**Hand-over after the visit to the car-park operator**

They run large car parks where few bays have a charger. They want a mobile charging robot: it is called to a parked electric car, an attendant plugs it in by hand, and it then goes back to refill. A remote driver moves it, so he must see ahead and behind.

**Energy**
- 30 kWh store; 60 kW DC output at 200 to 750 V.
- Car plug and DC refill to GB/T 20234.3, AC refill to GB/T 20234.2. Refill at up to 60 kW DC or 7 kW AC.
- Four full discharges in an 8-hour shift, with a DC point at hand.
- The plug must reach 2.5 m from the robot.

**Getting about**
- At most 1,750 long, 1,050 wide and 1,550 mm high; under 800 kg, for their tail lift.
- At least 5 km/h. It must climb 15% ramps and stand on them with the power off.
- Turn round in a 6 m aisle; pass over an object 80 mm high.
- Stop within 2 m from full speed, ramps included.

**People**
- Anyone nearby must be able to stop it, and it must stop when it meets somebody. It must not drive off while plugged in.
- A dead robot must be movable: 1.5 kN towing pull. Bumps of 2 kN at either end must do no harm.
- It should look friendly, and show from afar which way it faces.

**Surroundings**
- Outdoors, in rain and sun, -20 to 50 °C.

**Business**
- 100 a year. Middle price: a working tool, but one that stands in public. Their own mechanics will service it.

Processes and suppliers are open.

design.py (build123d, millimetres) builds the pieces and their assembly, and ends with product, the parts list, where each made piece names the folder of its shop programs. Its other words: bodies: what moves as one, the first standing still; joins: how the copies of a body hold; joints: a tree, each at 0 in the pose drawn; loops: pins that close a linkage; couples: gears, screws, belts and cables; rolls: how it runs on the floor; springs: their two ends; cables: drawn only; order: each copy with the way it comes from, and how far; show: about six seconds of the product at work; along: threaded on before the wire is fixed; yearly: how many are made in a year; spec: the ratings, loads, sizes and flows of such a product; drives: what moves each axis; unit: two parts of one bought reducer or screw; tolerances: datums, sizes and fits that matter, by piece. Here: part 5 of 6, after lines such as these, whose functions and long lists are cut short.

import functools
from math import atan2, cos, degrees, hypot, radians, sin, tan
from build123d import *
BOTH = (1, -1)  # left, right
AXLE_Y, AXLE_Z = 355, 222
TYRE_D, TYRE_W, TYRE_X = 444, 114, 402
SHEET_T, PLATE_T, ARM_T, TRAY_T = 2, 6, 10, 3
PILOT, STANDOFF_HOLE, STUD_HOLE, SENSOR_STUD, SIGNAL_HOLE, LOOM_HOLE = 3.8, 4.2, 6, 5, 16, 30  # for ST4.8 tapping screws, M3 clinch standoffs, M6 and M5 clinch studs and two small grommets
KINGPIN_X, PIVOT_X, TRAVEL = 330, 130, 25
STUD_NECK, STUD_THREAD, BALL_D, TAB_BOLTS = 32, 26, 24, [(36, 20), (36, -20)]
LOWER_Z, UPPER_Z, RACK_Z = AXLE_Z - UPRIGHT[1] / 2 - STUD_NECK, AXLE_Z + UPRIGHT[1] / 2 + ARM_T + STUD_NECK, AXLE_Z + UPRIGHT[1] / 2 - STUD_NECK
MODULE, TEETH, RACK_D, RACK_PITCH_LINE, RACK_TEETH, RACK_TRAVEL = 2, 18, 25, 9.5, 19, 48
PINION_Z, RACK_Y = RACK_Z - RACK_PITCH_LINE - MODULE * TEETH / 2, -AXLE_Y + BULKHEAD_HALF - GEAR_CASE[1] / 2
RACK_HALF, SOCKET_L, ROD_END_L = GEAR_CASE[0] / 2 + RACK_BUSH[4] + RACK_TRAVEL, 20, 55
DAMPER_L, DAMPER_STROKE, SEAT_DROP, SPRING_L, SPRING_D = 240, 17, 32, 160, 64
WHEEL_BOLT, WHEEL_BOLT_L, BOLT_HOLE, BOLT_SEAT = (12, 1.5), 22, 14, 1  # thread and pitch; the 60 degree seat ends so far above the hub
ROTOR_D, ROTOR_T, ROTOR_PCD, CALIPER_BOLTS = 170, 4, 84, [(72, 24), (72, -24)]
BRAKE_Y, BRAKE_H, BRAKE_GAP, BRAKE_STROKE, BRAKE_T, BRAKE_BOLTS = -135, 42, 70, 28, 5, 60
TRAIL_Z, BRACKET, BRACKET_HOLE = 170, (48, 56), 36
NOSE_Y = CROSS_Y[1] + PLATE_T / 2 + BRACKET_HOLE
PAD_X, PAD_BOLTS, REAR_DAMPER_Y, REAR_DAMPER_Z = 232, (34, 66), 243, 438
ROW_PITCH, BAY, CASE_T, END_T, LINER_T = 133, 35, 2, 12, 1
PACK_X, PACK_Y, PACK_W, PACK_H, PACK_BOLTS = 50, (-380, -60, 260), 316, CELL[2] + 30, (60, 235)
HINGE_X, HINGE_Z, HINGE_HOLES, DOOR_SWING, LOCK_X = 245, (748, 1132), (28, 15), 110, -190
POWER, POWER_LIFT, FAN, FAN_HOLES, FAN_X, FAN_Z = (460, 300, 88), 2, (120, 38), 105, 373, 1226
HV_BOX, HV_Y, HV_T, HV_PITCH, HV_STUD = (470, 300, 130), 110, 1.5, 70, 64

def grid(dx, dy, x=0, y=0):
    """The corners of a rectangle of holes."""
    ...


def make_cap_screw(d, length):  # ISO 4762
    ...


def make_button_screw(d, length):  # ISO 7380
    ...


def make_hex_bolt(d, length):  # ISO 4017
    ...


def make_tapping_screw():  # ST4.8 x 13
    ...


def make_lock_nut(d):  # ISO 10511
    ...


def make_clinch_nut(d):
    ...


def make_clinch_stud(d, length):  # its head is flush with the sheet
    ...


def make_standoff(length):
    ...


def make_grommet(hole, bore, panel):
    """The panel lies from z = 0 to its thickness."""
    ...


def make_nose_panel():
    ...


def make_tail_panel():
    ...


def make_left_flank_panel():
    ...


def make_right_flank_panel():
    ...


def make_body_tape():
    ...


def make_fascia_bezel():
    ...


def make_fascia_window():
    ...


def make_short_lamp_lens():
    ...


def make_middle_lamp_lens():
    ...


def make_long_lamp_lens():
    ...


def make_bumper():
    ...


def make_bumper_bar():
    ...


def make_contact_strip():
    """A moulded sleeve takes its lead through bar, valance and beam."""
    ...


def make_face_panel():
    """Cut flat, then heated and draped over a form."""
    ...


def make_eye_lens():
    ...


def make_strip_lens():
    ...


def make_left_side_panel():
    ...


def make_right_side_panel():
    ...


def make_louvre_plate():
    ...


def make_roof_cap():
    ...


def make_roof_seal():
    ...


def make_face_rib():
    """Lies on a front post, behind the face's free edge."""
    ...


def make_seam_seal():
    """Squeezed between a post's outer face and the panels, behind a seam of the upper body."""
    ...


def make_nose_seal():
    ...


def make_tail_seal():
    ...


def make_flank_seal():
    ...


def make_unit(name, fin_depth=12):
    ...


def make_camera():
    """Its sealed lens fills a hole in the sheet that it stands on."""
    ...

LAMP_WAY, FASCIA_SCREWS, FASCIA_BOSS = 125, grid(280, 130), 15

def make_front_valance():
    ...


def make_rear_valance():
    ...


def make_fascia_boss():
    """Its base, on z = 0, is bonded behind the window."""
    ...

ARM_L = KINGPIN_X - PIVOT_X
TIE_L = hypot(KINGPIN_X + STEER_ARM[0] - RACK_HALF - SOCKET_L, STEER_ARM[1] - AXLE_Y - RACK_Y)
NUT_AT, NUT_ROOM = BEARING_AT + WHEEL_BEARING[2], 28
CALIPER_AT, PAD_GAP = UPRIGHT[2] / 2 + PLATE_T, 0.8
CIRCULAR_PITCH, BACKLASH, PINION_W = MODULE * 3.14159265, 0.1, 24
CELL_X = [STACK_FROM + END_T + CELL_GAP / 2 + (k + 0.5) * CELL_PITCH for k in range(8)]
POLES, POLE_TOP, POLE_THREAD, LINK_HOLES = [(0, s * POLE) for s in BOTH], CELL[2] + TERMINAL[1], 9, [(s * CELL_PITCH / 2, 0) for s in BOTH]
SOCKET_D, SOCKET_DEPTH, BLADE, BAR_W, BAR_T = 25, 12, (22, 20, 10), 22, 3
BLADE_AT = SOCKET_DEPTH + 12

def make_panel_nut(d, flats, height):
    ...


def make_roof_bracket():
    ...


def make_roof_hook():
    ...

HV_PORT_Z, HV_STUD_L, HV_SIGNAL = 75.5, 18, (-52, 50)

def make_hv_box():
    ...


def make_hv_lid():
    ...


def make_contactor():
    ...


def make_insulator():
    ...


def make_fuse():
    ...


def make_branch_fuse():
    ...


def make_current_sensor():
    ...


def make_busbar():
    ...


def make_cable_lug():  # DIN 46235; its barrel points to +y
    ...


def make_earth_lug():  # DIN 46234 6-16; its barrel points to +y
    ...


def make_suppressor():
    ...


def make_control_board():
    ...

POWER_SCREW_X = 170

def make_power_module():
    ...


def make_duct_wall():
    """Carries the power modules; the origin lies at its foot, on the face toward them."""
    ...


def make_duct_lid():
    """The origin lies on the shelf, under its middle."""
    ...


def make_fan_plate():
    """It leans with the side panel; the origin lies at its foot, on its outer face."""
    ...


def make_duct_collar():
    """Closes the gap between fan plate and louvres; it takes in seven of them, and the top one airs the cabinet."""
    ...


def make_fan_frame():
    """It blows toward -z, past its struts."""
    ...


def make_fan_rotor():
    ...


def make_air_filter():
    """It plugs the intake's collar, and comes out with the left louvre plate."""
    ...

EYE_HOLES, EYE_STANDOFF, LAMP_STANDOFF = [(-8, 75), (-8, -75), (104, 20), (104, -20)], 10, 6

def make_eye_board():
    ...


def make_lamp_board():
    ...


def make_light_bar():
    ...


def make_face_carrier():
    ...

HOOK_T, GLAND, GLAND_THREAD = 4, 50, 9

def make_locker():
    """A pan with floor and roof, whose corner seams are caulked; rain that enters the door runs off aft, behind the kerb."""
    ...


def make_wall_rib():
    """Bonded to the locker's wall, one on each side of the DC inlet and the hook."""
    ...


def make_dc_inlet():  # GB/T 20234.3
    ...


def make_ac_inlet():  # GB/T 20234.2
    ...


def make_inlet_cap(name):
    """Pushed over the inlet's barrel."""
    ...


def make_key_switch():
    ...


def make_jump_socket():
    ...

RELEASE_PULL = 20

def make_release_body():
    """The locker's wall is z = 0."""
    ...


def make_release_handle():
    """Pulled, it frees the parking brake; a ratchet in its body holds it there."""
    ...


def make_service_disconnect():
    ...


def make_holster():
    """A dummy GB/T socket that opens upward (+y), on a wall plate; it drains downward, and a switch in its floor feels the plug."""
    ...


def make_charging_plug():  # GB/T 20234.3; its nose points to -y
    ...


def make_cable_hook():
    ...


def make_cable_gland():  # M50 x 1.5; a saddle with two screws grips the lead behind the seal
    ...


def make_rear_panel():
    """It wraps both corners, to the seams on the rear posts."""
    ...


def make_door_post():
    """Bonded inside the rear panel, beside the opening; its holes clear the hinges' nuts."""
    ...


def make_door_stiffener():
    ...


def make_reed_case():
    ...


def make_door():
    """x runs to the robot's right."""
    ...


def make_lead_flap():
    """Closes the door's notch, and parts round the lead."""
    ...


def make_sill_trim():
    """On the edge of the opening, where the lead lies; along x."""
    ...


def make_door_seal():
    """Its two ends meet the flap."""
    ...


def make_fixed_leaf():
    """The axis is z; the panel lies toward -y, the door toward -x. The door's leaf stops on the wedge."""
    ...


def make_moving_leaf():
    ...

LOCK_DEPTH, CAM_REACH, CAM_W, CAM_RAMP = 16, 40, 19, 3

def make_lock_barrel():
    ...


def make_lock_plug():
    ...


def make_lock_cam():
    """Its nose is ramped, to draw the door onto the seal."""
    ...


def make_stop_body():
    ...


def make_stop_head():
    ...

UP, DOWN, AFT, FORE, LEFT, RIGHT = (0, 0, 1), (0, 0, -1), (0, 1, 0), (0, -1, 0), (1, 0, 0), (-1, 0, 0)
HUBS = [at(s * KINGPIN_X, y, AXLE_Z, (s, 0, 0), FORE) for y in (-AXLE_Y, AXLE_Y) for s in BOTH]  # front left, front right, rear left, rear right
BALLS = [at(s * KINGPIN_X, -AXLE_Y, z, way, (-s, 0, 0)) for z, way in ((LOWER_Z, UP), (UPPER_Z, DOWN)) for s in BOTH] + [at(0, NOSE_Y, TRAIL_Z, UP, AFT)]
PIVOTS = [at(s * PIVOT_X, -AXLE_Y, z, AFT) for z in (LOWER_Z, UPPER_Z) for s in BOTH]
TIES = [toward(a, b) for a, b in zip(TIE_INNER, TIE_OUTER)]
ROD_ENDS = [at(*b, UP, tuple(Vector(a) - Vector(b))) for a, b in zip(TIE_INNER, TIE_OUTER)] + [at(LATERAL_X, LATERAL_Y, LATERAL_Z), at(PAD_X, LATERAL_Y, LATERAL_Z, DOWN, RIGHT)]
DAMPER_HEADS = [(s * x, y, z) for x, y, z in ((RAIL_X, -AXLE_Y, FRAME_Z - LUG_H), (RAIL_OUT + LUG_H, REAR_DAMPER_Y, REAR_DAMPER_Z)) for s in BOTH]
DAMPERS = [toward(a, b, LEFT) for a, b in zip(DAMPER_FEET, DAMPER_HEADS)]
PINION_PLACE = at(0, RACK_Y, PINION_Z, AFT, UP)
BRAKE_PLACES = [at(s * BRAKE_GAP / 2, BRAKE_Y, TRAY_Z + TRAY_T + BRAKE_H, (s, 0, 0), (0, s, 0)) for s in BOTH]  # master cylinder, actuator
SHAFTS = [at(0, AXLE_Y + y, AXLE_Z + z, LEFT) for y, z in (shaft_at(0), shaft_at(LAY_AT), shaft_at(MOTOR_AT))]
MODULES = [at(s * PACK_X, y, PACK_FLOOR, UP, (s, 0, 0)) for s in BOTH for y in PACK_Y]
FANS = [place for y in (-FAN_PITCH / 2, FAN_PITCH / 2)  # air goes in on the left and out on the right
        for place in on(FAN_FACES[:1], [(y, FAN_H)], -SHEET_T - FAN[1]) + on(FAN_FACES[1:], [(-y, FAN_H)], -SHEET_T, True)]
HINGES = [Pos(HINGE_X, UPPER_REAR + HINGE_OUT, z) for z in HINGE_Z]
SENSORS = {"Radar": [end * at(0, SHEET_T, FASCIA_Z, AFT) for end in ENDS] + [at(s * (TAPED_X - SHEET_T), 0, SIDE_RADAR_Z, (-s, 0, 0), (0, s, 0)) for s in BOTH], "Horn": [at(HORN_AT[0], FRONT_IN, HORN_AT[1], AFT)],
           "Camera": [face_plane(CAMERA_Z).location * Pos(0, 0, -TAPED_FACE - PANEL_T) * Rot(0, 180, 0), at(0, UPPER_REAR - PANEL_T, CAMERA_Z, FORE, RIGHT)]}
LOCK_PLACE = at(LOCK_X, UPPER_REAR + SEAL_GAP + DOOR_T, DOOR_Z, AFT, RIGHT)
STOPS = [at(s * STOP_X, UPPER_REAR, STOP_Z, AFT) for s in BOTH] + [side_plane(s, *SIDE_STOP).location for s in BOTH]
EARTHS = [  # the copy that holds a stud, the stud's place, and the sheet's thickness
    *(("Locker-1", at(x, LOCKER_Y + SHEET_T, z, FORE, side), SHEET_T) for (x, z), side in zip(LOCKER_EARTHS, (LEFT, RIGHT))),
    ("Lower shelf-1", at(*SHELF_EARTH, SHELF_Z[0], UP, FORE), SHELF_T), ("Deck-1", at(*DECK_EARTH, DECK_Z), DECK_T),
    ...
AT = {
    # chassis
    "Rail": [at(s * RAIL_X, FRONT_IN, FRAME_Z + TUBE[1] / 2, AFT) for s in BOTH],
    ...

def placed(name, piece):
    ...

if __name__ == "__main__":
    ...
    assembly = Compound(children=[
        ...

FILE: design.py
        *placed("Insulation monitor", make_unit("Insulation monitor")),  # Insulation monitor
        *placed("Output monitor", make_unit("Output monitor")),  # Output monitor
        *placed("Precharge unit", make_unit("Precharge unit")),  # Precharge unit
        *placed("Bay screw, nylon patch", make_cap_screw(5, 10)),  # Bay screw, nylon patch
        *placed("Lower shelf screw, nylon patch", make_cap_screw(5, 10)),  # Lower shelf screw, nylon patch
        *placed("Upper shelf screw, nylon patch", make_cap_screw(5, 10)),  # Upper shelf screw, nylon patch
        *placed("HV box", make_hv_box()),  # HV box
        *placed("HV lid", make_hv_lid()),  # HV lid
        *placed("HV lid screw", make_tapping_screw()),  # HV lid screw
        *placed("HV grommet", make_grommet(LOOM_HOLE, 24, HV_T)),  # HV grommet
        *placed("Signal grommet", make_grommet(SIGNAL_HOLE, 10, HV_T)),  # Signal grommet
        *placed("Contactor", make_contactor()),  # Contactor
        *placed("Insulator", make_insulator()),  # Insulator
        *placed("Fuse", make_fuse()),  # Fuse
        *placed("Branch fuse", make_branch_fuse()),  # Branch fuse
        *placed("Current sensor", make_current_sensor()),  # Current sensor
        *placed("Busbar", make_busbar()),  # Busbar
        *placed("Cable lug", make_cable_lug()),  # Cable lug
        *placed("Terminal nut", make_lock_nut(8)),  # Terminal nut
        *placed("Fire suppressor", make_suppressor()),  # Fire suppressor
        *placed("Controller standoff", make_standoff(EYE_STANDOFF)),  # Controller standoff
        *placed("Body controller board", make_control_board()),  # Body controller board
        *placed("Controller screw, nylon patch", make_button_screw(3, 6)),  # Controller screw, nylon patch
        *placed("Power module", make_power_module()),  # Power module
        *placed("Duct wall", make_duct_wall()),  # Duct wall
        *placed("Power module screw, thread lock", make_cap_screw(5, 10)),  # Power module screw, thread lock
        *placed("Duct lid", make_duct_lid()),  # Duct lid
        *placed("Duct lid screw", make_tapping_screw()),  # Duct lid screw
        *placed("Fan plate", make_fan_plate()),  # Fan plate
        *placed("Fan frame", make_fan_frame()),  # Fan frame
        *placed("Fan rotor", make_fan_rotor()),  # Fan rotor
        *placed("Fan nut", make_clinch_nut(4)),  # Fan nut
        *placed("Fan screw, nylon patch", make_cap_screw(4, 45)),  # Fan screw, nylon patch
        *placed("Duct collar", make_duct_collar()),  # Duct collar
        *placed("Earth stud", make_clinch_stud(6, 16)),  # Earth stud
        *placed("Earth lug", make_earth_lug()),  # Earth lug
        *placed("Earth nut", make_lock_nut(6)),  # Earth nut
        *placed("Radar", make_unit("Radar")),  # Radar
        *placed("Horn", make_unit("Horn")),  # Horn
        *placed("Camera", make_camera()),  # Camera
        *placed("Sensor stud", make_clinch_stud(5, 12)),  # Sensor stud
        *placed("Sensor nut", make_lock_nut(5)),  # Sensor nut
        *placed("Locker", make_locker()),  # Locker
        *placed("Wall rib", make_wall_rib()),  # Wall rib
        *placed("Locker grommet", make_grommet(LOOM_HOLE, 24, SHEET_T)),  # Locker grommet
        *placed("Locker screw", make_tapping_screw()),  # Locker screw
        *placed("DC inlet", make_dc_inlet()),  # DC inlet
        *placed("AC inlet", make_ac_inlet()),  # AC inlet
        *placed("DC inlet cap", make_inlet_cap("DC inlet")),  # DC inlet cap
        *placed("AC inlet cap", make_inlet_cap("AC inlet")),  # AC inlet cap
        *placed("Key switch", make_key_switch()),  # Key switch
        *placed("Jump socket", make_jump_socket()),  # Jump socket
        *placed("Release body", make_release_body()),  # Release body
        *placed("Release handle", make_release_handle()),  # Release handle
        *placed("Control nut", make_panel_nut(22, 27, 7)),  # Control nut
        *placed("Service disconnect", make_service_disconnect()),  # Service disconnect
        *placed("Holster", make_holster()),  # Holster
        *placed("Cable hook", make_cable_hook()),  # Cable hook
        *placed("Fitting screw", make_tapping_screw()),  # Fitting screw
        *placed("Charging plug", make_charging_plug()),  # Charging plug
        *placed("Cable gland", make_cable_gland()),  # Cable gland
        *placed("Gland nut", make_panel_nut(GLAND, 60, 5)),  # Gland nut
        *placed("Rear panel", make_rear_panel()),  # Rear panel
        *placed("Door post", make_door_post()),  # Door post
        *placed("Door switch", make_reed_case()),  # Door switch
        *placed("Door magnet", make_reed_case()),  # Door magnet
        *placed("Door stiffener", make_door_stiffener()),  # Door stiffener
        *placed("Stop button body", make_stop_body()),  # Stop button body
        *placed("Stop button head", make_stop_head()),  # Stop button head
        *placed("Stop button nut", make_panel_nut(22, 27, 7)),  # Stop button nut
        *placed("Door", make_door()),  # Door
        *placed("Door seal", make_door_seal()),  # Door seal
        *placed("Lead flap", make_lead_flap()),  # Lead flap
        *placed("Sill trim", make_sill_trim()),  # Sill trim
        *placed("Fixed leaf", make_fixed_leaf()),  # Fixed leaf
        *placed("Moving leaf", make_moving_leaf()),  # Moving leaf
        *placed("Hinge nut", make_lock_nut(5)),  # Hinge nut
        *placed("Hinge clinch nut", make_clinch_nut(6)),  # Hinge clinch nut
        *placed("Hinge screw, nylon patch", make_button_screw(6, 20)),  # Hinge screw, nylon patch
        *placed("Lock barrel", make_lock_barrel()),  # Lock barrel
        *placed("Lock plug", make_lock_plug()),  # Lock plug
        *placed("Lock cam", make_lock_cam()),  # Lock cam
        *placed("Lock screw, thread lock", make_button_screw(6, 8)),  # Lock screw, thread lock
        *placed("Lock nut", make_panel_nut(19, 22, 4)),  # Lock nut
        *placed("Front valance", make_front_valance()),  # Front valance
        *placed("Rear valance", make_rear_valance()),  # Rear valance
        *placed("End nut", make_clinch_nut(6)),  # End nut
        *placed("End screw, thread lock", make_button_screw(6, 16)),  # End screw, thread lock
        *placed("Bumper", make_bumper()),  # Bumper
        *placed("Bumper bar", make_bumper_bar()),  # Bumper bar
        *placed("Contact strip", make_contact_strip()),  # Contact strip
        *placed("Bumper bolt, thread lock", make_hex_bolt(8, 50)),  # Bumper bolt, thread lock
        *placed("Lamp grommet", make_grommet(SIGNAL_HOLE, 10, CASE_T)),  # Lamp grommet
        *placed("Lamp standoff", make_standoff(LAMP_STANDOFF)),  # Lamp standoff
        *placed("Lamp board", make_lamp_board()),  # Lamp board
        *placed("Lamp screw, nylon patch", make_button_screw(3, 6)),  # Lamp screw, nylon patch
        *placed("Fascia bezel", make_fascia_bezel()),  # Fascia bezel
        *placed("Fascia boss", make_fascia_boss()),  # Fascia boss
        *placed("Fascia screw, nylon patch", make_cap_screw(5, 10)),  # Fascia screw, nylon patch
        *placed("Fascia window", make_fascia_window()),  # Fascia window
        *placed("Short lamp lens", make_short_lamp_lens()),  # Short lamp lens
        *placed("Middle lamp lens", make_middle_lamp_lens()),  # Middle lamp lens
        *placed("Long lamp lens", make_long_lamp_lens()),  # Long lamp lens
        *placed("Face panel", make_face_panel()),  # Face panel

        *placed("Face rib", make_face_rib()),  # Face rib
        *placed("Seam seal", make_seam_seal()),  # Seam seal
        *placed("Face carrier", make_face_carrier()),  # Face carrier
        *placed("Eye lens", make_eye_lens()),  # Eye lens
        *placed("Eye standoff", make_standoff(EYE_STANDOFF)),  # Eye standoff
        *placed("Eye board", make_eye_board()),  # Eye board
        *placed("Eye screw, nylon patch", make_button_screw(3, 6)),  # Eye screw, nylon patch
        *placed("Strip lens", make_strip_lens()),  # Strip lens
        *placed("Light bar", make_light_bar()),  # Light bar
        *placed("Left side panel", make_left_side_panel()),  # Left side panel
        *placed("Right side panel", make_right_side_panel()),  # Right side panel
        *placed("Louvre plate", make_louvre_plate()),  # Louvre plate
        *placed("Air filter", make_air_filter()),  # Air filter
        *placed("Hatch nut", make_clinch_nut(4)),  # Hatch nut
        *placed("Hatch screw, nylon patch", make_button_screw(4, 8)),  # Hatch screw, nylon patch
        *placed("Skirt nut", make_clinch_nut(6)),  # Skirt nut
        *placed("Skirt screw, thread lock", make_button_screw(6, 12)),  # Skirt screw, thread lock
        *placed("Top screw", make_tapping_screw()),  # Top screw
        *placed("Roof cap", make_roof_cap()),  # Roof cap
        *placed("Roof seal", make_roof_seal()),  # Roof seal
        *placed("Roof hook", make_roof_hook()),  # Roof hook
        *placed("Roof bracket", make_roof_bracket()),  # Roof bracket
        *placed("Roof nut", make_clinch_nut(6)),  # Roof nut
        *placed("Roof screw, nylon patch", make_cap_screw(6, 40)),  # Roof screw, nylon patch
        *placed("Flank tape", make_body_tape()),  # Flank tape
        *placed("End tape", make_body_tape()),  # End tape
        *placed("Face tape", make_body_tape()),  # Face tape
        *placed("Roof tape", make_body_tape()),  # Roof tape
        *placed("Nose panel", make_nose_panel()),  # Nose panel
        *placed("Tail panel", make_tail_panel()),  # Tail panel
        *placed("Left flank panel", make_left_flank_panel()),  # Left flank panel
        *placed("Right flank panel", make_right_flank_panel()),  # Right flank panel
        *placed("Nose seal", make_nose_seal()),  # Nose seal
        *placed("Tail seal", make_tail_seal()),  # Tail seal
        *placed("Flank seal", make_flank_seal()),  # Flank seal
    ])


# ---------------------------------------------------------------- pieces

S235, S355, DC01, C45, STAINLESS = "mild steel S235", "structural steel S355", "steel DC01", "steel C45", "stainless steel 304"
ALU_SHEET, ALU_BAR = "aluminium 5052-H32", "aluminium 6061-T6"
WHITE, OPAL, SMOKED, DARK, BLACK, GREY = "#e9e8ee plastic", "#ffffff plastic", "#3a3633 plastic", "#3a3633 paint", "#1f1f21 paint", "#8d9094 paint"
ZINC, ALLOY, RUBBER, MOULDED, ORANGE = "zinc steel", "aluminium", "black rubber", "black plastic", "#f06a14 plastic"


def made(material, finish, *names, **words):
    return {name: {"folder": name.lower().replace(" ", "_"), "material": material, "finish": finish, **words} for name in names}


def standard(size, *names):
    return {name: {"bought": size} for name in names}


def bought(sold_as, material, finish, parts, **words):
    """parts: each piece's grams, or its grams and threads."""
    return {name: {"bought": sold_as, "material": material, "finish": finish, **words, **({"grams": part[0], "threads": part[1]} if isinstance(part, tuple) else {"grams": part})} for name, part in parts.items()}


def thread(male, d, pitch, start, end, points=((0, 0),), plane=Plane.XY):
    spot = lambda x, y, z: [round(c, 3) for c in plane.from_local_coords((x, y, z))]
    return [{"male": male, "d": d, "pitch": pitch, "from": spot(x, y, start), "to": spot(x, y, end)} for x, y in points]


BALL_STUD = (60, thread(True, 12, 1.75, STUD_NECK, STUD_NECK + STUD_THREAD))
AXLE_PAD = TRAIL_Z + ARM_T / 2 - AXLE_Z
HALF_SHAFT_THREAD = thread(True, 20, 1.5, NUT_AT - 2, NUT_AT + NUT_ROOM)
DAMPER_UNIT = f"coil-over damper {DAMPER_L} mm with spherical eyes and a polyurethane buffer, 90 Shore A"
PIECES = {
    **made(S355, BLACK, "Rail", "Cross member", "Outrigger", "Hanger", "Bumper beam", "Keel", "Front bulkhead", "Mid bulkhead", "Ball bracket", "Damper lug", "Tow eye", "Chiller pad",
           "Lower wishbone", "Upper wishbone", "Wishbone eye", "Nose plate", "Trailing arm", "Axle seat", "Brake bracket"),
    **made(S235, BLACK, "Outrigger sleeve", "Beam sleeve", "Deck", "Front tray", "Mid tray"),
    **made(S235, GREY, "Post foot", "Post", "Long rail", "Cross rail", "Rail sleeve", "Lower shelf", "Upper shelf"),
    **made(S355, ZINC, "Steering arm", "Caliper plate", "Bumper bar"),
    **made(DC01, DARK, "Wheel housing", "Sill", "Front valance", "Rear valance"),
    **made(DC01, GREY, "HV box", "HV lid"),
    **made(S355, GREY, "Cable hook"),
    **made(C45, ZINC, "Upright", "Front hub", "Drive hub", "Lateral rod"),
    **made(C45, "steel", "Rack", "Pinion"),
    **made("alloy steel 42CrMo4", "steel", "Spindle"),
    **made("stainless steel 420", "stainless steel", "Brake disc"),
    **made(STAINLESS, "stainless steel", "Centre washer", "Pivot pin"),
    **made("spring steel", "#c8a21e paint", "Front spring", "Rear spring"),
    **made(ALU_BAR, ALLOY, "Rack housing", "Hub cap", "Door post", "Door stiffener", "Wall rib", "End plate", "Left cold plate", "Right cold plate", "Cold plate lid", "Coolant stub"),
    **made("copper", "tin", "Busbar", "Terminal bar", "Cell link"),
    **made(ALU_SHEET, ALLOY, "Module base", "Module cover", "Duct wall", "Duct lid", "Fan plate", "Roof hook", "Roof bracket"),
    **made(ALU_SHEET, GREY, "Locker"),
    **made(ALU_SHEET, DARK, "Left side panel", "Right side panel", "Rear panel", "Door", "Face carrier", "Louvre plate"),
    **made("ASA", WHITE, "Nose panel", "Tail panel", "Left flank panel", "Right flank panel", "Roof cap", "Wheel disc"),
    **made("ASA", "#4a4746 plastic", "Fascia bezel"),
    **made("acrylic", SMOKED, "Face panel", "Fascia window"),
    **made("acrylic", OPAL, "Short lamp lens", "Middle lamp lens", "Long lamp lens", "Eye lens", "Strip lens"),
    **made("foam", SMOKED, "Bumper"),
    **made("foam", RUBBER, "Air filter", "Cell separator", "Face rib", "Seam seal", "Nose seal", "Tail seal", "Flank seal"),
    **made("rubber EPDM", RUBBER, "Lead flap"),
    **made("PET", "clear", "Cover liner"),
    **made("FR4", "green plastic", "Cell monitor board", "Body controller board", "Lamp board", "Eye board"),
    **standard("TAPPING 4.8x13", "Tray screw", "Shelf screw", "HV lid screw", "Duct lid screw", "Locker screw", "Fitting screw", "Top screw"),
    **standard("ISO4017 M8x25", "Module bolt, thread lock"), **standard("ISO4017 M8x30", "Ball joint bolt"), **standard("ISO4017 M8x50", "Bumper bolt, thread lock"),
    **standard("ISO4017 M10x25", "Pivot bolt, thread lock", "Axle bolt, thread lock"), **standard("ISO4017 M10x40", "Damper bolt"), **standard("ISO4017 M10x90", "Frame bolt"),
    **standard("ISO4762 M4x10", "Encoder screw, thread lock"), **standard("ISO4762 M5x10", "Fascia screw, nylon patch", "Bay screw, nylon patch", "Lower shelf screw, nylon patch", "Upper shelf screw, nylon patch", "Power module screw, thread lock",
               "String fuse screw, nylon patch"), **standard("ISO4762 M5x12", "Brake bracket screw, thread lock", "Chiller screw, thread lock"), **standard("ISO4762 M6x45", "Brace screw, thread lock"),
    **standard("ISO4762 M6x40", "Roof screw, nylon patch"), **standard("ISO4762 M4x45", "Fan screw, nylon patch"), **standard("ISO4762 M6x16", "Rack housing screw, thread lock", "Steering motor screw, thread lock"),
    **standard("ISO4762 M8x20", "Caliper plate screw, thread lock", "Brake unit screw, thread lock", "Steering arm screw, thread lock", "Caliper screw, thread lock"),
    **standard("ISO7380 M3x6", "Monitor screw, nylon patch", "Controller screw, nylon patch", "Lamp screw, nylon patch", "Eye screw, nylon patch"), **standard("ISO7380 M6x16", "Brake disc screw, thread lock", "Centre screw, nylon patch", "End screw, thread lock"),
    **standard("ISO7380 M6x12", "Skirt screw, thread lock", "Base screw, thread lock", "Cover screw, nylon patch"),
    **standard("ISO7380 M4x8", "Hatch screw, nylon patch"), **standard("ISO7380 M6x8", "Lock screw, thread lock"), **standard("ISO7380 M6x20", "Hinge screw, nylon patch"),
    **standard("ISO7040 M5", "Hinge nut", "Sensor nut"), **standard("ISO7040 M6", "Earth nut", "Housing nut"), **standard("ISO7040 M8", "Ball joint nut", "Terminal nut"),
    **standard("STUD M6x16", "Earth stud", "Housing stud"), **standard("STUD M5x12", "Sensor stud"), **standard("ISO7089 M20", "Spindle washer", "Hub washer"),
    **standard("ISO7040 M10", "Damper nut", "Frame nut"), **standard("ISO7040 M12", "Ball stud nut"),
    **standard("ISO4035 M12", "Rod end jam nut"), **standard("ISO10511 M20x1.5", "Spindle nut", "Hub nut"),
    **standard("CLINCH M6", "Skirt nut", "End nut", "Roof nut", "Hinge clinch nut"), **standard("CLINCH M5", "Tray nut", "Lower shelf nut", "Upper shelf nut", "String fuse nut"), **standard("CLINCH M4", "Fan nut", "Hatch nut"),
    **bought("self-clinching nut M8", "steel", ZINC, dict.fromkeys(("Deck nut", "Brake unit nut"), (4, thread(False, 8, 1.25, 5.5, -0.9)))),
    **standard("STANDOFF M3x6", "Monitor standoff", "Lamp standoff"), **standard("STANDOFF M3x10", "Controller standoff", "Eye standoff"),
    **standard("BEARING 6004", "Pinion bearing inner ring", "Pinion bearing outer ring"),
    **bought("double-row wheel bearing 25 x 52 x 37, sealed", "steel", "steel", {"Wheel bearing inner ring": 130, "Wheel bearing outer ring": 190}),
    **bought("internal circlip DIN 472 52 x 2", "spring steel", "blackened steel", {"Circlip": 8}, flexible=True),
    **bought("flanged bronze bush 16 x 22 x 16", "sintered bronze", "bronze", {"Wishbone bush": 26}),
    **bought("hardened shim washer 10.5 x 28, from a set of 1.5 to 2.5", "steel", "blackened steel", {"Pivot shim": 8}),
    **bought("flanged bronze bush 25 x 32 x 20", "sintered bronze", "bronze", {"Rack bush": 52}),
    **bought("steering rack bellows 39 to 32, 31 to 127 long", "rubber EPDM", RUBBER, {"Rack bellows": 22}),
    **bought("edge protector for 6 mm plate, cut to length", "rubber EPDM", RUBBER, {"Edge trim": 25}),
    **bought("parallel key DIN 6885 A 6 x 6 x 40", "steel", "steel", {"Pinion key": 11}),
    **bought("parallel key DIN 6885 A 8 x 7 x 36", "steel", "steel", {"Drive key": 15}),
    **bought("bolt-on suspension ball joint M12, sealed", "steel", "blackened steel", {"Ball joint housing": 290, "Ball joint stud, thread lock": BALL_STUD}),
    **bought("track rod end M12, sealed", "steel", "blackened steel", {"Rod end housing": (160, thread(False, 12, 1.75, ROD_END_L, ROD_END_L - 30, plane=Plane.YZ)), "Rod end stud": BALL_STUD}),
    **bought("inner tie rod with ball socket M12", "steel", ZINC, {"Tie rod socket, thread lock": (110, thread(True, 12, 1.75, -SOCKET_L, -SOCKET_L - 16)),
                                                                  "Tie rod": (140, thread(True, 12, 1.75, TIE_L - ROD_END_L - 25, TIE_L - ROD_END_L + 22))}),
    **bought(DAMPER_UNIT, "steel", "blackened steel", {"Damper tube": (620, thread(True, 36, 1.5, 28, 70)), "Damper rod": 300, "Damper ball": 15}),
    **bought(DAMPER_UNIT, "TPU", RUBBER, {"Damper buffer": 25}),
    **bought("spring seat ring M36 x 1.5", "aluminium", ALLOY, {"Spring seat": (55, thread(False, 36, 1.5, -9, 5))}),
    **bought("hydraulic brake caliper with pads, 30 mm piston", "aluminium", "#b3261e paint", {"Caliper": (620, thread(False, 8, 1.25, CALIPER_AT, CALIPER_AT + 17, CALIPER_BOLTS))}),
    **bought("tandem brake master cylinder 19 mm with reservoir", "aluminium", ALLOY, {"Master cylinder": 520, "Master piston": (70, thread(False, 8, 1.25, 22 - BRAKE_GAP, 35 - BRAKE_GAP))}),
    **bought("electric servo cylinder 48 V 200 W 1.5 kN, 28 mm stroke, with its driver and a wired input that applies it", "aluminium", ALLOY, {"Brake actuator": 1500, "Actuator rod": (110, thread(True, 8, 1.25, -22, -32))}),
    **bought("worm gear motor, brushless 48 V 250 W, size 40 gearbox 50:1", "aluminium", GREY, {"Steering motor": 4000, "Worm wheel": 750}),
    **bought("absolute multi-turn encoder 12 V CAN, blind hollow shaft 10", "aluminium", ALLOY, {"Steering encoder": 110, "Encoder rotor": 20}),
    **bought("transaxle: brushless motor 48 V 1.5 kW with encoder, gearbox 25:1 with differential, spring brake 16 N m with hand release", "steel", GREY, {
        "Axle housing": (12500, thread(False, 10, 1.5, AXLE_PAD, AXLE_PAD + 22, [p for s in BOTH for p in grid(*PAD_BOLTS, x=s * PAD_X)])), "Left half shaft": (2100, HALF_SHAFT_THREAD),
        "Right half shaft": (1600, HALF_SHAFT_THREAD), "Differential": 3600, "Lay shaft": 1100, "Drive motor rotor": 3400, "Drive motor stator": 5800, "Parking brake": 2300}),
    **bought("wheel: tubeless tyre 444 x 114 on a 10 inch steel rim, 4 x 100", "steel", BLACK, {"Rim": 3300}),
    **bought("wheel: tubeless tyre 444 x 114 on a 10 inch steel rim, 4 x 100", "rubber", RUBBER, {"Tyre": 4300}),
    **bought("wheel bolt M12 x 1.5 x 22 with 60 degree cone seat, 10.9", "steel", ZINC, {"Wheel bolt, thread lock": (52, thread(True, *WHEEL_BOLT, 0, -WHEEL_BOLT_L))}),
    **bought("prismatic LiFePO4 power cell 3.2 V 100 Ah, 3C (300 A) continuous discharge, 2C continuous charge, DC resistance 0.5 milliohm at most, wrapped, M6 terminals", "aluminium", "#2f6fc4 plastic", {
        "Cell": (2200, thread(False, 6, 1, POLE_TOP, POLE_TOP - POLE_THREAD, POLES))}),
    **bought("hexagon screw M6 x 10 with captive conical washer", STAINLESS, "stainless steel", {"Link screw": (5, thread(True, 6, 1, 0, -8.5))}),
    **bought("hexagon screw M6 x 12 with captive conical washer", STAINLESS, "stainless steel", {"Bar screw": (6, thread(True, 6, 1, 0, -10.5))}),
    **bought("hexagon screw M8 x 14 with captive conical washer", STAINLESS, "stainless steel", {"Blade screw": (13, thread(True, 8, 1.25, 0, -12))}),
    **bought("battery module band 25 x 1, welded to size and sleeved", STAINLESS, MOULDED, {"Module band": 235}),
    **bought("spacer sleeve 6.4 x 12 x 35", "aluminium", ALLOY, {"Module brace": 8}),
    **bought("thermal pad 1 mm, 3 W/m K, insulating 6 kV, cut to size", "silicone", "#8d9094 plastic", {"Floor liner": 200}),
    **bought("battery chiller 48 V 600 W, 1.2 kW cooling, with 1 kW heater, thermostat, thermal fuse, pump and tank, CAN, fused", "aluminium", ALLOY, {"Chiller": 14000}),
    **bought("battery socket 10.3 mm 1000 V 350 A with tapped blade", "PA6", ORANGE, {"Power socket": (80, thread(True, SOCKET_D, 1.5, 0, -SOCKET_DEPTH) + thread(False, 8, 1.25, BLADE[2] / 2, -BLADE[2] / 2, [(0, -BLADE_AT)], Plane.YZ))}),
    **bought("lock nut M25 x 1.5", "PA6", MOULDED, {"Socket nut": (4, thread(False, SOCKET_D, 1.5, 0, 5))}),
    **bought("battery plug 10.3 mm 1000 V 350 A, keyed", "PA6", ORANGE, {"Power plug": 100}),
    **bought("rubber grommet 16 x 10", "rubber EPDM", RUBBER, {"Module grommet": 2, "Lamp grommet": 2, "Signal grommet": 2}),
    **bought("rubber grommet 30 x 24", "rubber EPDM", RUBBER, {"HV grommet": 5, "Locker grommet": 5, "Aisle grommet": 5, "Intake grommet": 5}),
    **bought("rubber grommet 60 x 54", "rubber EPDM", RUBBER, {"Bulkhead grommet": 10, "Deck grommet": 9, "Shelf grommet": 9}),
    **bought("LiFePO4 battery 48 V 15 Ah with protection and thermistor", "aluminium", BLACK, {"Drive battery": 7200}),
    **bought("sealed lead-acid battery 12 V 18 Ah, 181 x 77 x 167, in a battery box with fuse", "ABS", MOULDED, {"Control battery": 5700}),
    **bought("brushless motor controller 48 V 100 A, CAN, with brake output and safe torque off", "aluminium", ALLOY, {"Motor controller": 1500}),
    **bought("servo driver 48 V 20 A, CAN, with safe torque off", "aluminium", ALLOY, {"Servo driver": 300}),
    **bought("on-board charger 220 V AC to 350 V DC 7 kW, air-cooled by its own fan", "aluminium", ALLOY, {"AC charger": 6000}),
    **bought("DC/DC converter 307 V to 54 V 3 kW, fused", "aluminium", ALLOY, {"Drive converter": 3400}),
    **bought("DC/DC converter 307 V to 13.8 V 600 W, fused", "aluminium", ALLOY, {"Control converter": 1200}),
    **bought("battery master controller 12 V with protection and contactor drivers", "aluminium", BLACK, {"Battery master": 420}),
    **bought("charge controller GB/T 27930 12 V with energy meter", "aluminium", BLACK, {"Charge controller": 420}),
    **bought("two-channel safety relay 12 V with inputs for buttons, guards, switching strips and radars, and four outputs 8 A", "PA6", "#e2b81c plastic", {"Safety relay": 340}),
    **bought("fuse box 12 V 40 A, five ways, with main relay and low-voltage cut-off", "PA6", MOULDED, {"Fuse box": 420}),
    **bought("fan hub 12 V 8 A, four ways", "PA6", MOULDED, {"Fan hub": 60}),
    **bought("safety radar 12 V 3 W, 60 GHz, range 5 m, with slow and stop outputs", "PA6", MOULDED, {"Radar": 150}),
    **bought("sealed wide-angle camera 12 V 2 W", "aluminium", BLACK, {"Camera": 90}),
    **bought("electronic horn 12 V 4 W", "ABS", MOULDED, {"Horn": 80}),
    **bought("safety switching strip 20 x 10 with end resistor, self-adhesive", "rubber EPDM", RUBBER, {"Contact strip": 110}),
    **bought("key switch 22 mm 12 V 6 A", "PA6", MOULDED, {"Key switch": (60, thread(True, 22, 1.5, 0, -13))}),
    **bought("jump-start socket 22 mm 12 V 30 A, fused", "PA6", "#b3261e plastic", {"Jump socket": (35, thread(True, 22, 1.5, 0, -13))}),
    **bought("locking pull handle for a Bowden cable, 20 mm stroke", "steel", ZINC, {"Release body": (110, thread(True, 22, 1.5, 0, -10)), "Release handle": 70}),
    **bought("4G modem and remote-control receiver 12 V with two camera inputs, horn output and a stop contact that opens when the link is lost", "aluminium", BLACK, {"Radio": 240}),
    **bought("smoke detector 12 V", "ABS", WHITE, {"Smoke detector": 70}),
    **bought("insulation monitor 1000 V with fused leads", "PA6", MOULDED, {"Insulation monitor": 140, "Output monitor": 140}),
    **bought("precharge relay and resistor 50 ohm 100 W with fused leads", "aluminium", ALLOY, {"Precharge unit": 260}),
    **bought("DC contactor 900 V 350 A, coil 12 V", "PA6", MOULDED, {"Contactor": (430, thread(True, 8, 1.25, HV_STUD, HV_STUD + HV_STUD_L, [(0, s * 14) for s in BOTH]))}),
    **bought("busbar insulator with M8 stud", "bakelite", "#a3281e plastic", {"Insulator": (90, thread(True, 8, 1.25, HV_STUD, HV_STUD + HV_STUD_L))}),
    **bought("bolted fuse 750 V DC 315 A", "copper", WHITE, {"Fuse": 130}),
    **bought("bolted fuse 750 V DC 50 A", "copper", WHITE, {"Branch fuse": 80}),
    **bought("sealed fuse holder with fuse 750 V DC 400 A", "PA6", ORANGE, {"String fuse": 620}),
    **bought("shunt current sensor 500 A, CAN", "copper", MOULDED, {"Current sensor": 110}),
    **bought("cable lug DIN 46235 8-70", "copper", "tin", {"Cable lug": 38}),
    **bought("ring terminal DIN 46234 6-16", "copper", "tin", {"Earth lug": 4}),
    **bought("reed switch 12 V, self-adhesive", "ABS", MOULDED, {"Door switch": 6}),
    **bought("cased magnet for a reed switch, self-adhesive", "ABS", MOULDED, {"Door magnet": 6}),
    **bought("aerosol fire suppressor 100 g with heat release", "steel", "#b3261e paint", {"Fire suppressor": 900}),
    **bought("isolated DC/DC charging module 30 kW, 200 to 750 V out, with its own fans", "steel", ZINC, {"Power module": (15000, [
        t for s in BOTH for t in thread(False, 5, 0.8, s * POWER[1] / 2, s * (POWER[1] / 2 - 10), [(x, POWER[2] / 2) for x in (-POWER_SCREW_X, POWER_SCREW_X)], Plane.XZ)])}),
    **bought("axial fan 120 x 38 with brushless motor 12 V 18 W, 360 m3/h", "PBT-GF30", MOULDED, {"Fan frame": 230, "Fan rotor": 110}),
    **bought("DC inlet GB/T 20234.3 750 V 250 A", "PA6", MOULDED, {"DC inlet": 750}),
    **bought("AC inlet GB/T 20234.2 250 V 32 A", "PA6", MOULDED, {"AC inlet": 320}),
    **bought("dust cap for a GB/T DC inlet", "rubber EPDM", RUBBER, {"DC inlet cap": 35}),
    **bought("dust cap for a GB/T AC inlet", "rubber EPDM", RUBBER, {"AC inlet cap": 22}),
    **bought("manual service disconnect 1000 V 350 A with interlock", "PA6", ORANGE, {"Service disconnect": 480}),
    **bought("drained holster for a GB/T DC plug, with plug switch 12 V", "PA6", MOULDED, {"Holster": 300}),
    **bought("DC charging plug GB/T 20234.3 750 V 200 A with thermistors", "PC", WHITE, {"Charging plug": 1400}),
    **bought("brass cable gland M50 x 1.5 with strain-relief clamp, cable 30 to 38", "brass", "nickel-plated", {"Cable gland": (310, thread(True, GLAND, 1.5, 0, -GLAND_THREAD))}),
    **bought("lock nut M50 x 1.5", "brass", "nickel-plated", {"Gland nut": (48, thread(False, GLAND, 1.5, 0, 5))}),
    **bought("emergency stop button 22 mm, latching, two break contacts", "PA6", "#e2b81c plastic", {"Stop button body": (45, thread(True, 22, 1.5, 0, -13))}),
    **bought("emergency stop button 22 mm, latching, two break contacts", "PA6", "#d21f1f plastic", {"Stop button head": 15}),
    **bought("ring nut M22 x 1.5", "PA6", MOULDED, dict.fromkeys(("Stop button nut", "Control nut"), (3, thread(False, 22, 1.5, 0, 7)))),
    **bought("friction torque hinge 50 with stop", "zinc", BLACK, {"Fixed leaf": 110, "Moving leaf": (80, thread(True, 5, 0.8, 6, 17, [(-1.5 * HINGE_HOLES[0], s * HINGE_HOLES[1]) for s in BOTH], Plane.XZ))}),
    **bought("quarter-turn cam lock M19 with wing knob", "zinc", "chrome", {"Lock barrel": (22, thread(True, 19, 1, 0, 1 - LOCK_DEPTH)), "Lock plug": (55, thread(False, 6, 1, -LOCK_DEPTH - 1.8, -7))}),
    **bought("cranked cam 40 with ramped nose and 8 mm square", "steel", ZINC, {"Lock cam": 13}),
    **bought("lock nut M19 x 1", "steel", ZINC, {"Lock nut": (4, thread(False, 19, 1, 0, 4))}),
    **bought("double-sided acrylic foam tape 25 x 1.5, cut to length", "foam", "#8d9094 plastic", {"Flank tape": 3, "End tape": 3, "Face tape": 3, "Roof tape": 3}),
    **bought("self-adhesive foam sealing strip 12 x 4, cut to length", "foam", RUBBER, {"Roof seal": 30}),
    **bought("self-adhesive foam strip 12 x 48, cut to length", "foam", RUBBER, {"Duct collar": 48}),
    **bought("self-adhesive foam strip 25 x 35, cut to length", "foam", RUBBER, {"Cell pad": 28}),
    **bought("self-adhesive closed-cell foam strip 16 x 22, cut to length", "foam", RUBBER, {"Kerb": 35}),
    **bought("self-adhesive hollow sponge door seal 13 x 5, 25 N a metre, cut to length", "foam", RUBBER, {"Door seal": 40}),
    **bought("self-adhesive edge protector for 2 mm sheet, cut to length", "rubber EPDM", RUBBER, {"Sill trim": 3}),
    **bought("bonding boss M5 x 15 on a 20 mm base", STAINLESS, "stainless steel", {"Fascia boss": (7, thread(False, 5, 0.8, FASCIA_BOSS, FASCIA_BOSS - 11))}),
    **bought("LED light bar in silicone 12 V 4.5 W, self-adhesive", "silicone", OPAL, {"Light bar": 110}),
}


# ---------------------------------------------------------------- bodies and joins

SIDES, CORNERS = ("left", "right"), ("front left", "front right", "rear left", "rear right")


def every(*names):
    return [f"{name}-{k + 1}" for name in names for k in range(len(AT[name]))]


def share(k, count, *names):
    """Of each piece's copies, the k-th of count equal shares."""
    return [copy for name in names for size in [len(AT[name]) // count] for copy in every(name)[k * size:(k + 1) * size]]


BALL_BOLTS, EYE_BOLT = ("Ball joint housing", "Ball joint bolt", "Ball joint nut"), ("Damper ball", "Damper bolt", "Damper nut")
EARTH_POINT = ("Earth stud", "Earth lug", "Earth nut")
ON_HUB = ("Hub cap", "Brake disc", "Brake disc screw, thread lock", "Rim", "Tyre", "Wheel bolt, thread lock", "Wheel disc", "Centre washer", "Centre screw, nylon patch")
BODIES = {"chassis": every("Rail"), "steering pinion": every("Pinion", "Pinion bearing inner ring", "Pinion key", "Encoder rotor", "Worm wheel"), "rack": every("Rack", "Tie rod socket, thread lock")}
for k, side in enumerate(SIDES):
    BODIES |= {
        f"{side} lower wishbone": share(k, 2, "Lower wishbone") + share(k, 4, "Wishbone eye", "Wishbone bush") + share(k, 5, *BALL_BOLTS) + share(k, 8, "Damper lug", *EYE_BOLT),
        f"{side} upper wishbone": share(k, 2, "Upper wishbone") + share(k + 2, 4, "Wishbone eye", "Wishbone bush") + share(k + 2, 5, *BALL_BOLTS),
        f"{side} knuckle": share(k, 2, "Upright", "Steering arm", "Steering arm screw, thread lock", "Caliper plate", "Caliper plate screw, thread lock", "Spindle", "Spindle washer", "Spindle nut", "Wheel bearing inner ring")
        + share(k, 4, "Hub washer", "Hub nut", "Caliper", "Caliper screw, thread lock", "Rod end stud") + share(k, 5, "Ball joint stud, thread lock", "Ball stud nut") + share(k + 2, 5, "Ball joint stud, thread lock"),
        f"{side} tie rod": share(k, 2, "Tie rod") + share(k, 4, "Rod end housing", "Rod end jam nut"),
        f"front {side} wheel": share(k, 2, "Front hub", "Wheel bearing outer ring", "Circlip") + share(k, 4, *ON_HUB),
        f"rear {side} wheel": every(f"{side.title()} half shaft") + share(k, 2, "Drive hub", "Drive key") + share(k + 2, 4, "Hub washer", "Hub nut", *ON_HUB),
        f"{side} stop button": share(k, 4, "Stop button head"), f"front {side} stop button": share(k + 2, 4, "Stop button head")}
for k, corner in enumerate(CORNERS):
    BODIES |= {f"{corner} damper": share(k, 4, "Damper tube", "Spring seat"), f"{corner} damper rod": share(k, 4, "Damper rod", "Damper buffer"), f"{corner} fan": share(k, 4, "Fan rotor")}
BODIES |= {
    "rear axle": every("Nose plate", "Trailing arm", "Axle seat", "Axle bolt, thread lock", "Axle housing", "Drive motor stator", "Parking brake") + share(4, 5, *BALL_BOLTS) + share(1, 4, "Damper lug", *EYE_BOLT)
    + share(1, 2, "Caliper", "Caliper screw, thread lock") + ["Rod end stud-4", "Ball stud nut-4"],
    "lateral rod": every("Lateral rod") + share(1, 2, "Rod end housing", "Rod end jam nut"),
    "differential": every("Differential"), "lay shaft": every("Lay shaft"), "drive rotor": every("Drive motor rotor"), "brake rod": every("Actuator rod", "Master piston"),
    "brake release": every("Release handle"),
    "door": every("Door", "Door seal", "Lead flap", "Moving leaf", "Lock barrel", "Lock nut", "Hinge nut", "Door stiffener", "Door magnet") + share(7, len(EARTHS), *EARTH_POINT), "lock": every("Lock plug", "Lock cam", "Lock screw, thread lock")}


def spread(kind, copies, carriers):
    """Joins the copies, in equal shares, to the carriers."""
    return [[copy, carriers[k * len(carriers) // len(copies)], kind] for k, copy in enumerate(copies)]


def crosswise(kind, copies, carriers):
    return [[copy, carrier, kind] for copy in copies for carrier in carriers]


RAILS, POSTS, COLD_PLATES = every("Rail"), every("Post"), every("Left cold plate", "Right cold plate")
JOINS = [
    *crosswise("weld", every("Cross member", "Front bulkhead"), RAILS), *spread("weld", every("Outrigger"), RAILS * 3), *spread("weld", every("Hanger"), RAILS * 2 + RAILS[1:]),
    *spread("weld", every("Hanger")[:4], every("Bumper beam")), *crosswise("weld", every("Keel"), every("Front bulkhead", "Mid bulkhead", "Front tray") + ["Bumper beam-1"]),
    ["Mid bulkhead-1", "Cross member-2", "weld"], *spread("weld", every("Ball bracket"), ["Mid bulkhead-1", "Hanger-5"]), *spread("weld", every("Tow eye"), ["Bumper beam-2"]),
    *spread("weld", every("Damper lug"), every("Lower wishbone", "Axle seat") + RAILS * 2), *spread("weld", every("Wishbone eye"), every("Lower wishbone", "Upper wishbone")),
    *spread("weld", every("Outrigger sleeve"), share(0, 3, "Outrigger") + share(2, 3, "Outrigger")), *spread("weld", every("Beam sleeve"), every("Bumper beam")), *spread("weld", every("Rail sleeve"), ["Cross rail-2"]),
    *spread("weld", every("Trailing arm"), every("Nose plate")), *spread("weld", every("Trailing arm"), every("Axle seat")),
    *spread("weld", POSTS, every("Post foot")), *spread("weld", every("Long rail"), POSTS[:2] * 3), *spread("weld", every("Long rail"), POSTS[2:] * 3),
    *spread("weld", POSTS, every("Cross rail")[:2]), *crosswise("weld", every("Cross rail")[2:], every("Long rail")[4:]),
    *spread("weld", every("Chiller pad"), share(2, 3, "Outrigger")), *spread("stir", every("Cold plate lid"), COLD_PLATES), *spread("weld", every("Coolant stub"), COLD_PLATES),
    *spread("press", every("Wishbone bush"), every("Wishbone eye")), *spread("press", every("Rack bush", "Pinion bearing outer ring"), every("Rack housing")),
    *spread("press", every("Pinion bearing inner ring"), every("Pinion")), *spread("press", every("Wheel bearing outer ring"), every("Front hub")),
    *spread("press", every("Hub cap"), every("Front hub", "Drive hub")), *spread("press", every("Monitor standoff"), every("Module base")), *spread("press", every("Controller standoff"), every("Lower shelf")),
    *spread("press", every("Lamp standoff"), every("Front valance")), *spread("press", every("Eye standoff"), every("Face carrier")),
    *spread("press", every("Skirt nut"), every("Left side panel", "Right side panel")), *spread("press", every("Roof nut"), every("Roof bracket")),
    *spread("press", every("End nut"), every("Face carrier", "Rear panel")), *spread("press", every("Hinge clinch nut"), every("Rear panel")),
    *spread("press", every("Tray nut"), ["Front tray-1"] * 2 + ["Mid tray-1"]), *spread("press", every("Deck nut", "String fuse nut", "Housing stud"), every("Deck")), *spread("press", every("Brake unit nut"), every("Brake bracket")),
    *spread("press", every("Lower shelf nut"), every("Lower shelf")), *spread("press", every("Upper shelf nut"), every("Upper shelf")), *spread("press", every("Fan nut"), every("Fan plate")),
    *spread("press", every("Earth stud"), [copy for copy, *_ in EARTHS]), *spread("press", every("Hatch nut"), every("Left side panel")),
    *spread("press", every("Sensor stud"), every("Front valance", "Rear valance", "Sill", "Front valance", "Face carrier", "Rear panel")), *spread("press", every("DC inlet cap", "AC inlet cap"), every("DC inlet", "AC inlet")),
    *spread("tie", every("Module band"), every("End plate")),
    *spread("snap", every("Power plug"), every("Power socket")), ["Charging plug-1", "Holster-1", "snap"],
    *spread("glue", every("Cell pad"), every("Cover liner")), *spread("glue", every("Cover liner"), every("Module cover")), *spread("glue", every("Floor liner"), every("Module base")),
    *(join for m in range(len(MODULES)) for join in spread("glue", share(m, len(MODULES), "Cell separator"), share(m, len(MODULES), "Cell")[:len(CELL_X)] + [f"End plate-{2 * m + 2}"])),
    *spread("glue", every("Bumper bar"), every("Bumper")), *spread("glue", every("Contact strip"), every("Bumper bar")), *spread("glue", every("Wall rib"), every("Locker")), ["Kerb-1", "Deck-1", "glue"],
    *spread("glue", every("Seam seal"), POSTS), *spread("glue", every("Nose seal", "Tail seal", "Flank seal"), every("Nose panel", "Tail panel", "Left flank panel", "Right flank panel")),
    *spread("glue", every("Short lamp lens", "Middle lamp lens", "Long lamp lens", "Fascia boss"), every("Fascia window")), ["Fascia window-1", "Fascia bezel-1", "glue"],
    *spread("glue", every("Eye lens", "Strip lens"), every("Face panel")), *spread("glue", every("Light bar"), every("Strip lens")),
    ["Louvre plate-2", "Right side panel-1", "glue"], *spread("glue", every("Duct collar"), every("Fan plate")),
    ["Air filter-1", "Louvre plate-1", "glue"],  # held by hook-and-loop tape, and pulled off for washing
    *spread("glue", every("Door seal", "Lead flap", "Door stiffener", "Door magnet"), every("Door")), *spread("glue", every("Door post", "Door switch", "Sill trim"), every("Rear panel")),
    *spread("glue", every("Face rib"), POSTS[:2]), ["Roof seal-1", "Roof cap-1", "glue"],
    *crosswise("glue", every("Face tape"), every("Face panel", "Face carrier")), *spread("glue", every("Roof tape"), every("Roof cap")), *spread("glue", every("Roof tape"), every("Roof hook", "Roof bracket")),
    *crosswise("glue", share(0, 2, "End tape"), every("Front valance", "Nose panel")), *crosswise("glue", share(1, 2, "End tape"), every("Rear valance", "Tail panel")),
    *spread("glue", every("Flank tape"), every("Left flank panel", "Right flank panel")), *spread("glue", every("Flank tape"), every("Sill")),
]


# ---------------------------------------------------------------- axes

def spot(place):
    return [round(c, 4) for c in (place.position if isinstance(place, Location) else place)]


def axis(place):
    return [round(c, 6) for c in Plane(place).z_dir]


def joint(name, kind, on_body, moves, place, way, **words):
    return {"name": name, "type": kind, "on": on_body, "moves": moves, "at": spot(place), "axis": list(way), **words}


def ball_loop(one, other, place):
    return {"between": [one, other], "type": "ball", "at": spot(place)}


SWING = round(degrees(atan2(TRAVEL, ARM_L)), 1)
PITCH_SWING, ROLL_SWING = round(degrees(atan2(TRAVEL, AXLE_Y - NOSE_Y)), 1), round(degrees(atan2(TRAVEL, TYRE_X)), 1)
RACK_RATE = CIRCULAR_PITCH * TEETH / 360  # mm a degree
LOCK_TO_LOCK = round(RACK_TRAVEL / RACK_RATE, 1)
SPRUNG_ON = ("left lower wishbone", "right lower wishbone", "rear axle", "rear axle")
JOINTS = [
    joint("steering", "hinge", "chassis", "steering pinion", PINION_PLACE, AFT, range=[-LOCK_TO_LOCK, LOCK_TO_LOCK]),
    joint("rack", "slide", "chassis", "rack", (0, RACK_Y, RACK_Z), LEFT, range=[-RACK_TRAVEL, RACK_TRAVEL]),
    joint("rear suspension", "ball", "chassis", "rear axle", BALLS[4], UP, range={"tilt": [-PITCH_SWING, PITCH_SWING], "lean": [-ROLL_SWING, ROLL_SWING]}),
    joint("lateral rod", "ball", "chassis", "lateral rod", ROD_ENDS[2], LEFT),
    joint("drive", "hinge", "rear axle", "differential", SHAFTS[0], LEFT),
    joint("lay shaft", "hinge", "rear axle", "lay shaft", SHAFTS[1], LEFT),
    joint("drive rotor", "hinge", "rear axle", "drive rotor", SHAFTS[2], LEFT),
    joint("brake", "slide", "chassis", "brake rod", BRAKE_PLACES[0], LEFT, range=[0, BRAKE_STROKE]),
    joint("door", "hinge", "chassis", "door", HINGES[0], DOWN, range=[0, DOOR_SWING], after={"lock": 90}, holds_by=["Fixed leaf-1", "Moving leaf-1"]),
    joint("lock", "hinge", "door", "lock", LOCK_PLACE, AFT, range=[0, 90], holds_by=["Lock barrel-1", "Lock plug-1"]),
    joint("brake release", "slide", "chassis", "brake release", AT["Release body"][0], AFT, range=[0, RELEASE_PULL], holds_by=every("Release body", "Release handle")),
]
LOOPS = [ball_loop("lateral rod", "rear axle", ROD_ENDS[3])]
for k, (side, s) in enumerate(zip(SIDES, BOTH)):
    JOINTS += [
        joint(f"{side} suspension", "hinge", "chassis", f"{side} lower wishbone", PIVOTS[k], (0, -s, 0), range=[-SWING, SWING]),
        joint(f"{side} upper pivot", "hinge", "chassis", f"{side} upper wishbone", PIVOTS[k + 2], (0, -s, 0)),
        joint(f"{side} kingpin", "ball", f"{side} lower wishbone", f"{side} knuckle", BALLS[k], UP),
        joint(f"{side} tie rod", "ball", "rack", f"{side} tie rod", TIES[k], axis(TIES[k])),
        joint(f"front {side} wheel", "hinge", f"{side} knuckle", f"front {side} wheel", HUBS[k], LEFT),
        joint(f"rear {side} wheel", "hinge", "rear axle", f"rear {side} wheel", HUBS[k + 2], LEFT),
        *(joint(f"{name} stop button", "slide", "chassis", f"{name} stop button", STOPS[n], [-c for c in axis(STOPS[n])], range=[0, 5], holds_by=share(n, 4, "Stop button body", "Stop button head"))
          for n, name in ((k, side), (k + 2, f"front {side}")))]
    LOOPS += [ball_loop(f"{side} upper wishbone", f"{side} knuckle", BALLS[k + 2]), ball_loop(f"{side} tie rod", f"{side} knuckle", ROD_ENDS[k])]
for k, corner in enumerate(CORNERS):
    JOINTS += [
        joint(f"{corner} damper eye", "ball", SPRUNG_ON[k], f"{corner} damper", DAMPERS[k], axis(DAMPERS[k])),
        joint(f"{corner} damper", "slide", f"{corner} damper", f"{corner} damper rod", DAMPERS[k], axis(DAMPERS[k])),
        joint(f"{corner} fan", "hinge", "chassis", f"{corner} fan", FANS[k], axis(FANS[k]))]
    LOOPS += [ball_loop(f"{corner} damper rod", "chassis", DAMPER_HEADS[k])]


# ---------------------------------------------------------------- order of assembly

def put(copies, way=UP, travel=300):
    return [{"put": copies, "from": [round(c, 6) for c in way], "travel": travel}]


def routed(copies, *moves):
    return [{"put": copies, "path": [list(move) for move in moves]}]


def axial(copies, travel=60, sign=1, apart=False):
    """Each copy comes along its own z; those that come the same way share a step, unless they are kept apart."""
    ways = {}
    for copy in copies:
        name, number = copy.rsplit("-", 1)
        ways.setdefault(tuple(sign * c + 0.0 for c in axis(AT[name][int(number) - 1])), []).append(copy)
    return [step for way, batch in ways.items() for some in ([[copy] for copy in batch] if apart else [batch]) for step in put(some, way, travel)]


def group(name, *steps):
    return [{"group": name, "steps": [step for some in steps for step in some]}]


def fitted(name, way, travel, *steps):
    """A group, built aside and then put in."""
    return group(name, *steps) + put(["@" + name], way, travel)


def outward(k):
    return (BOTH[k % 2], 0, 0)


def inward(k):
    return (-BOTH[k % 2], 0, 0)

def wishbone_steps(k):
    name = f"{SIDES[k % 2]} {('lower', 'upper')[k // 2]} wishbone"
    return fitted(name, inward(k), 200, put([every("Lower wishbone", "Upper wishbone")[k]]), put(share(k, 4, "Wishbone eye"), inward(k), 50), put(share(k, 8, "Damper lug"), UP, 50) * (k < 2),
                  axial(share(k, 4, "Wishbone bush")), put(share(k, 4, "Pivot pin"), AFT, 200)) + axial(share(k, 5, "Ball joint bolt"), 32) + axial(share(k, 5, "Ball joint nut"), 20)


def damper_steps(k):
    up = axis(DAMPERS[k])
    down = [-c for c in up]
    return fitted(f"{CORNERS[k]} strut", up, 300, put(share(k, 4, "Damper tube", "Damper rod", "Damper buffer") + share(k, 8, "Damper ball") + share(k + 4, 8, "Damper ball")),
                  put([every("Front spring", "Rear spring")[k]], down, 240), put(share(k, 4, "Spring seat"), down, 80)) + axial(share(k, 8, "Damper bolt"), 45) + axial(share(k, 8, "Damper nut"), 20)


def hub_steps(k):
    bearing = put(share(k, 2, "Wheel bearing inner ring", "Wheel bearing outer ring"), outward(k), 60) + put(share(k, 2, "Circlip"), outward(k), 30) if k < 2 else []
    return (fitted(f"{CORNERS[k]} hub", outward(k), 80, put([every("Front hub", "Drive hub")[k]]), bearing, put(share(k, 4, "Brake disc"), inward(k), 40), axial(share(k, 4, "Brake disc screw, thread lock"), 30))
            + axial(share(k, 4, "Hub washer"), 30) + axial(share(k, 4, "Hub nut"), 30) + axial(share(k, 4, "Hub cap"), 30) + put(share(k, 4, "Caliper"), FORE, 50) + axial(share(k, 4, "Caliper screw, thread lock"), 25))


def corner_steps(k):
    along = axis(TIES[k])
    return fitted(
        f"{SIDES[k]} front corner", outward(k), 450, put(share(k, 2, "Upright")), axial(share(k, 2, "Caliper plate")), axial(share(k, 2, "Caliper plate screw, thread lock")), axial(share(k, 2, "Spindle"), 80),
        axial(share(k, 2, "Spindle washer")), axial(share(k, 2, "Spindle nut")), put(share(k, 2, "Steering arm")), axial(share(k, 2, "Steering arm screw, thread lock")),
        put(share(k, 5, "Ball joint housing", "Ball joint stud, thread lock"), DOWN, 60), put(share(k + 2, 5, "Ball joint housing", "Ball joint stud, thread lock"), UP, 60), wishbone_steps(k), wishbone_steps(k + 2), damper_steps(k),
        fitted(f"{SIDES[k]} tie rod", DOWN, 35, put(share(k, 2, "Tie rod socket, thread lock", "Tie rod")), put(share(k, 4, "Rod end jam nut"), along, 40), put(share(k, 4, "Rod end housing", "Rod end stud"), along, 40)),
        axial(share(k, 5, "Ball stud nut"), 30), hub_steps(k))


def module_steps(m):
    """The stack is squeezed between its end plates while the bands go on."""
    mine = lambda *names: share(m, len(MODULES), *names)
    inner, outer = inward(m // 3), outward(m // 3)
    layers = [step for k, separator in enumerate(mine("Cell separator")) for step in put([separator], outer, 20) + put(mine("Cell")[k::len(CELL_X)] if k < len(CELL_X) else mine("End plate")[1:], outer, 20)]
    return fitted(f"battery module {m + 1}", UP, 300, put(mine("Module base")), axial(mine("Monitor standoff"), 20, -1), axial(mine("Cell monitor board")), axial(mine("Monitor screw, nylon patch")),
                  axial(mine("Power socket"), 50), axial(mine("Socket nut"), 40), put(mine("Module grommet"), inner, 20), put(mine("Floor liner"), UP, 20),
                  fitted(f"cell stack {m + 1}", UP, PACK_H + 20, put(mine("End plate")[:1]), layers, *(put([band], UP, PACK_H) for band in mine("Module band"))),
                  axial(mine("Base screw, thread lock"), 20), put(mine("Module brace"), UP, 60), axial(mine("Brace screw, thread lock")),
                  put(mine("Cell link", "Terminal bar"), UP, 30), put(mine("Link screw", "Bar screw", "Blade screw"), UP, 20),
                  fitted(f"module cover {m + 1}", UP, 300, put(mine("Module cover")), put(mine("Cover liner"), DOWN, PACK_H), put(mine("Cell pad"), DOWN, PACK_H)), axial(mine("Cover screw, nylon patch"), 20))


def earth_steps(k):
    stud, lug, lock_nut = (share(k, len(EARTHS), name) for name in EARTH_POINT)
    return axial(stud, 20, -1) + axial(lug, 20) + axial(lock_nut, 20)


def sensor_steps(k):
    sensors = every(*SENSORS)
    return axial(share(k, len(sensors), "Sensor stud"), 20, -1) + axial([sensors[k]], 20) + axial(share(k, len(sensors), "Sensor nut"), 20)


def end_steps(k, way, *more):
    """Nose or tail, taped to its valance."""
    return fitted(("nose", "tail")[k], way, 300, put([every("Front valance", "Rear valance")[k]]), sensor_steps(k), sensor_steps(4) * (k == 0), axial(share(k, 2, "End tape"), 20),
                  put([every("Nose panel", "Tail panel")[k]], way, 200), put([every("Nose seal", "Tail seal")[k]], [-c for c in way], 150), *more)
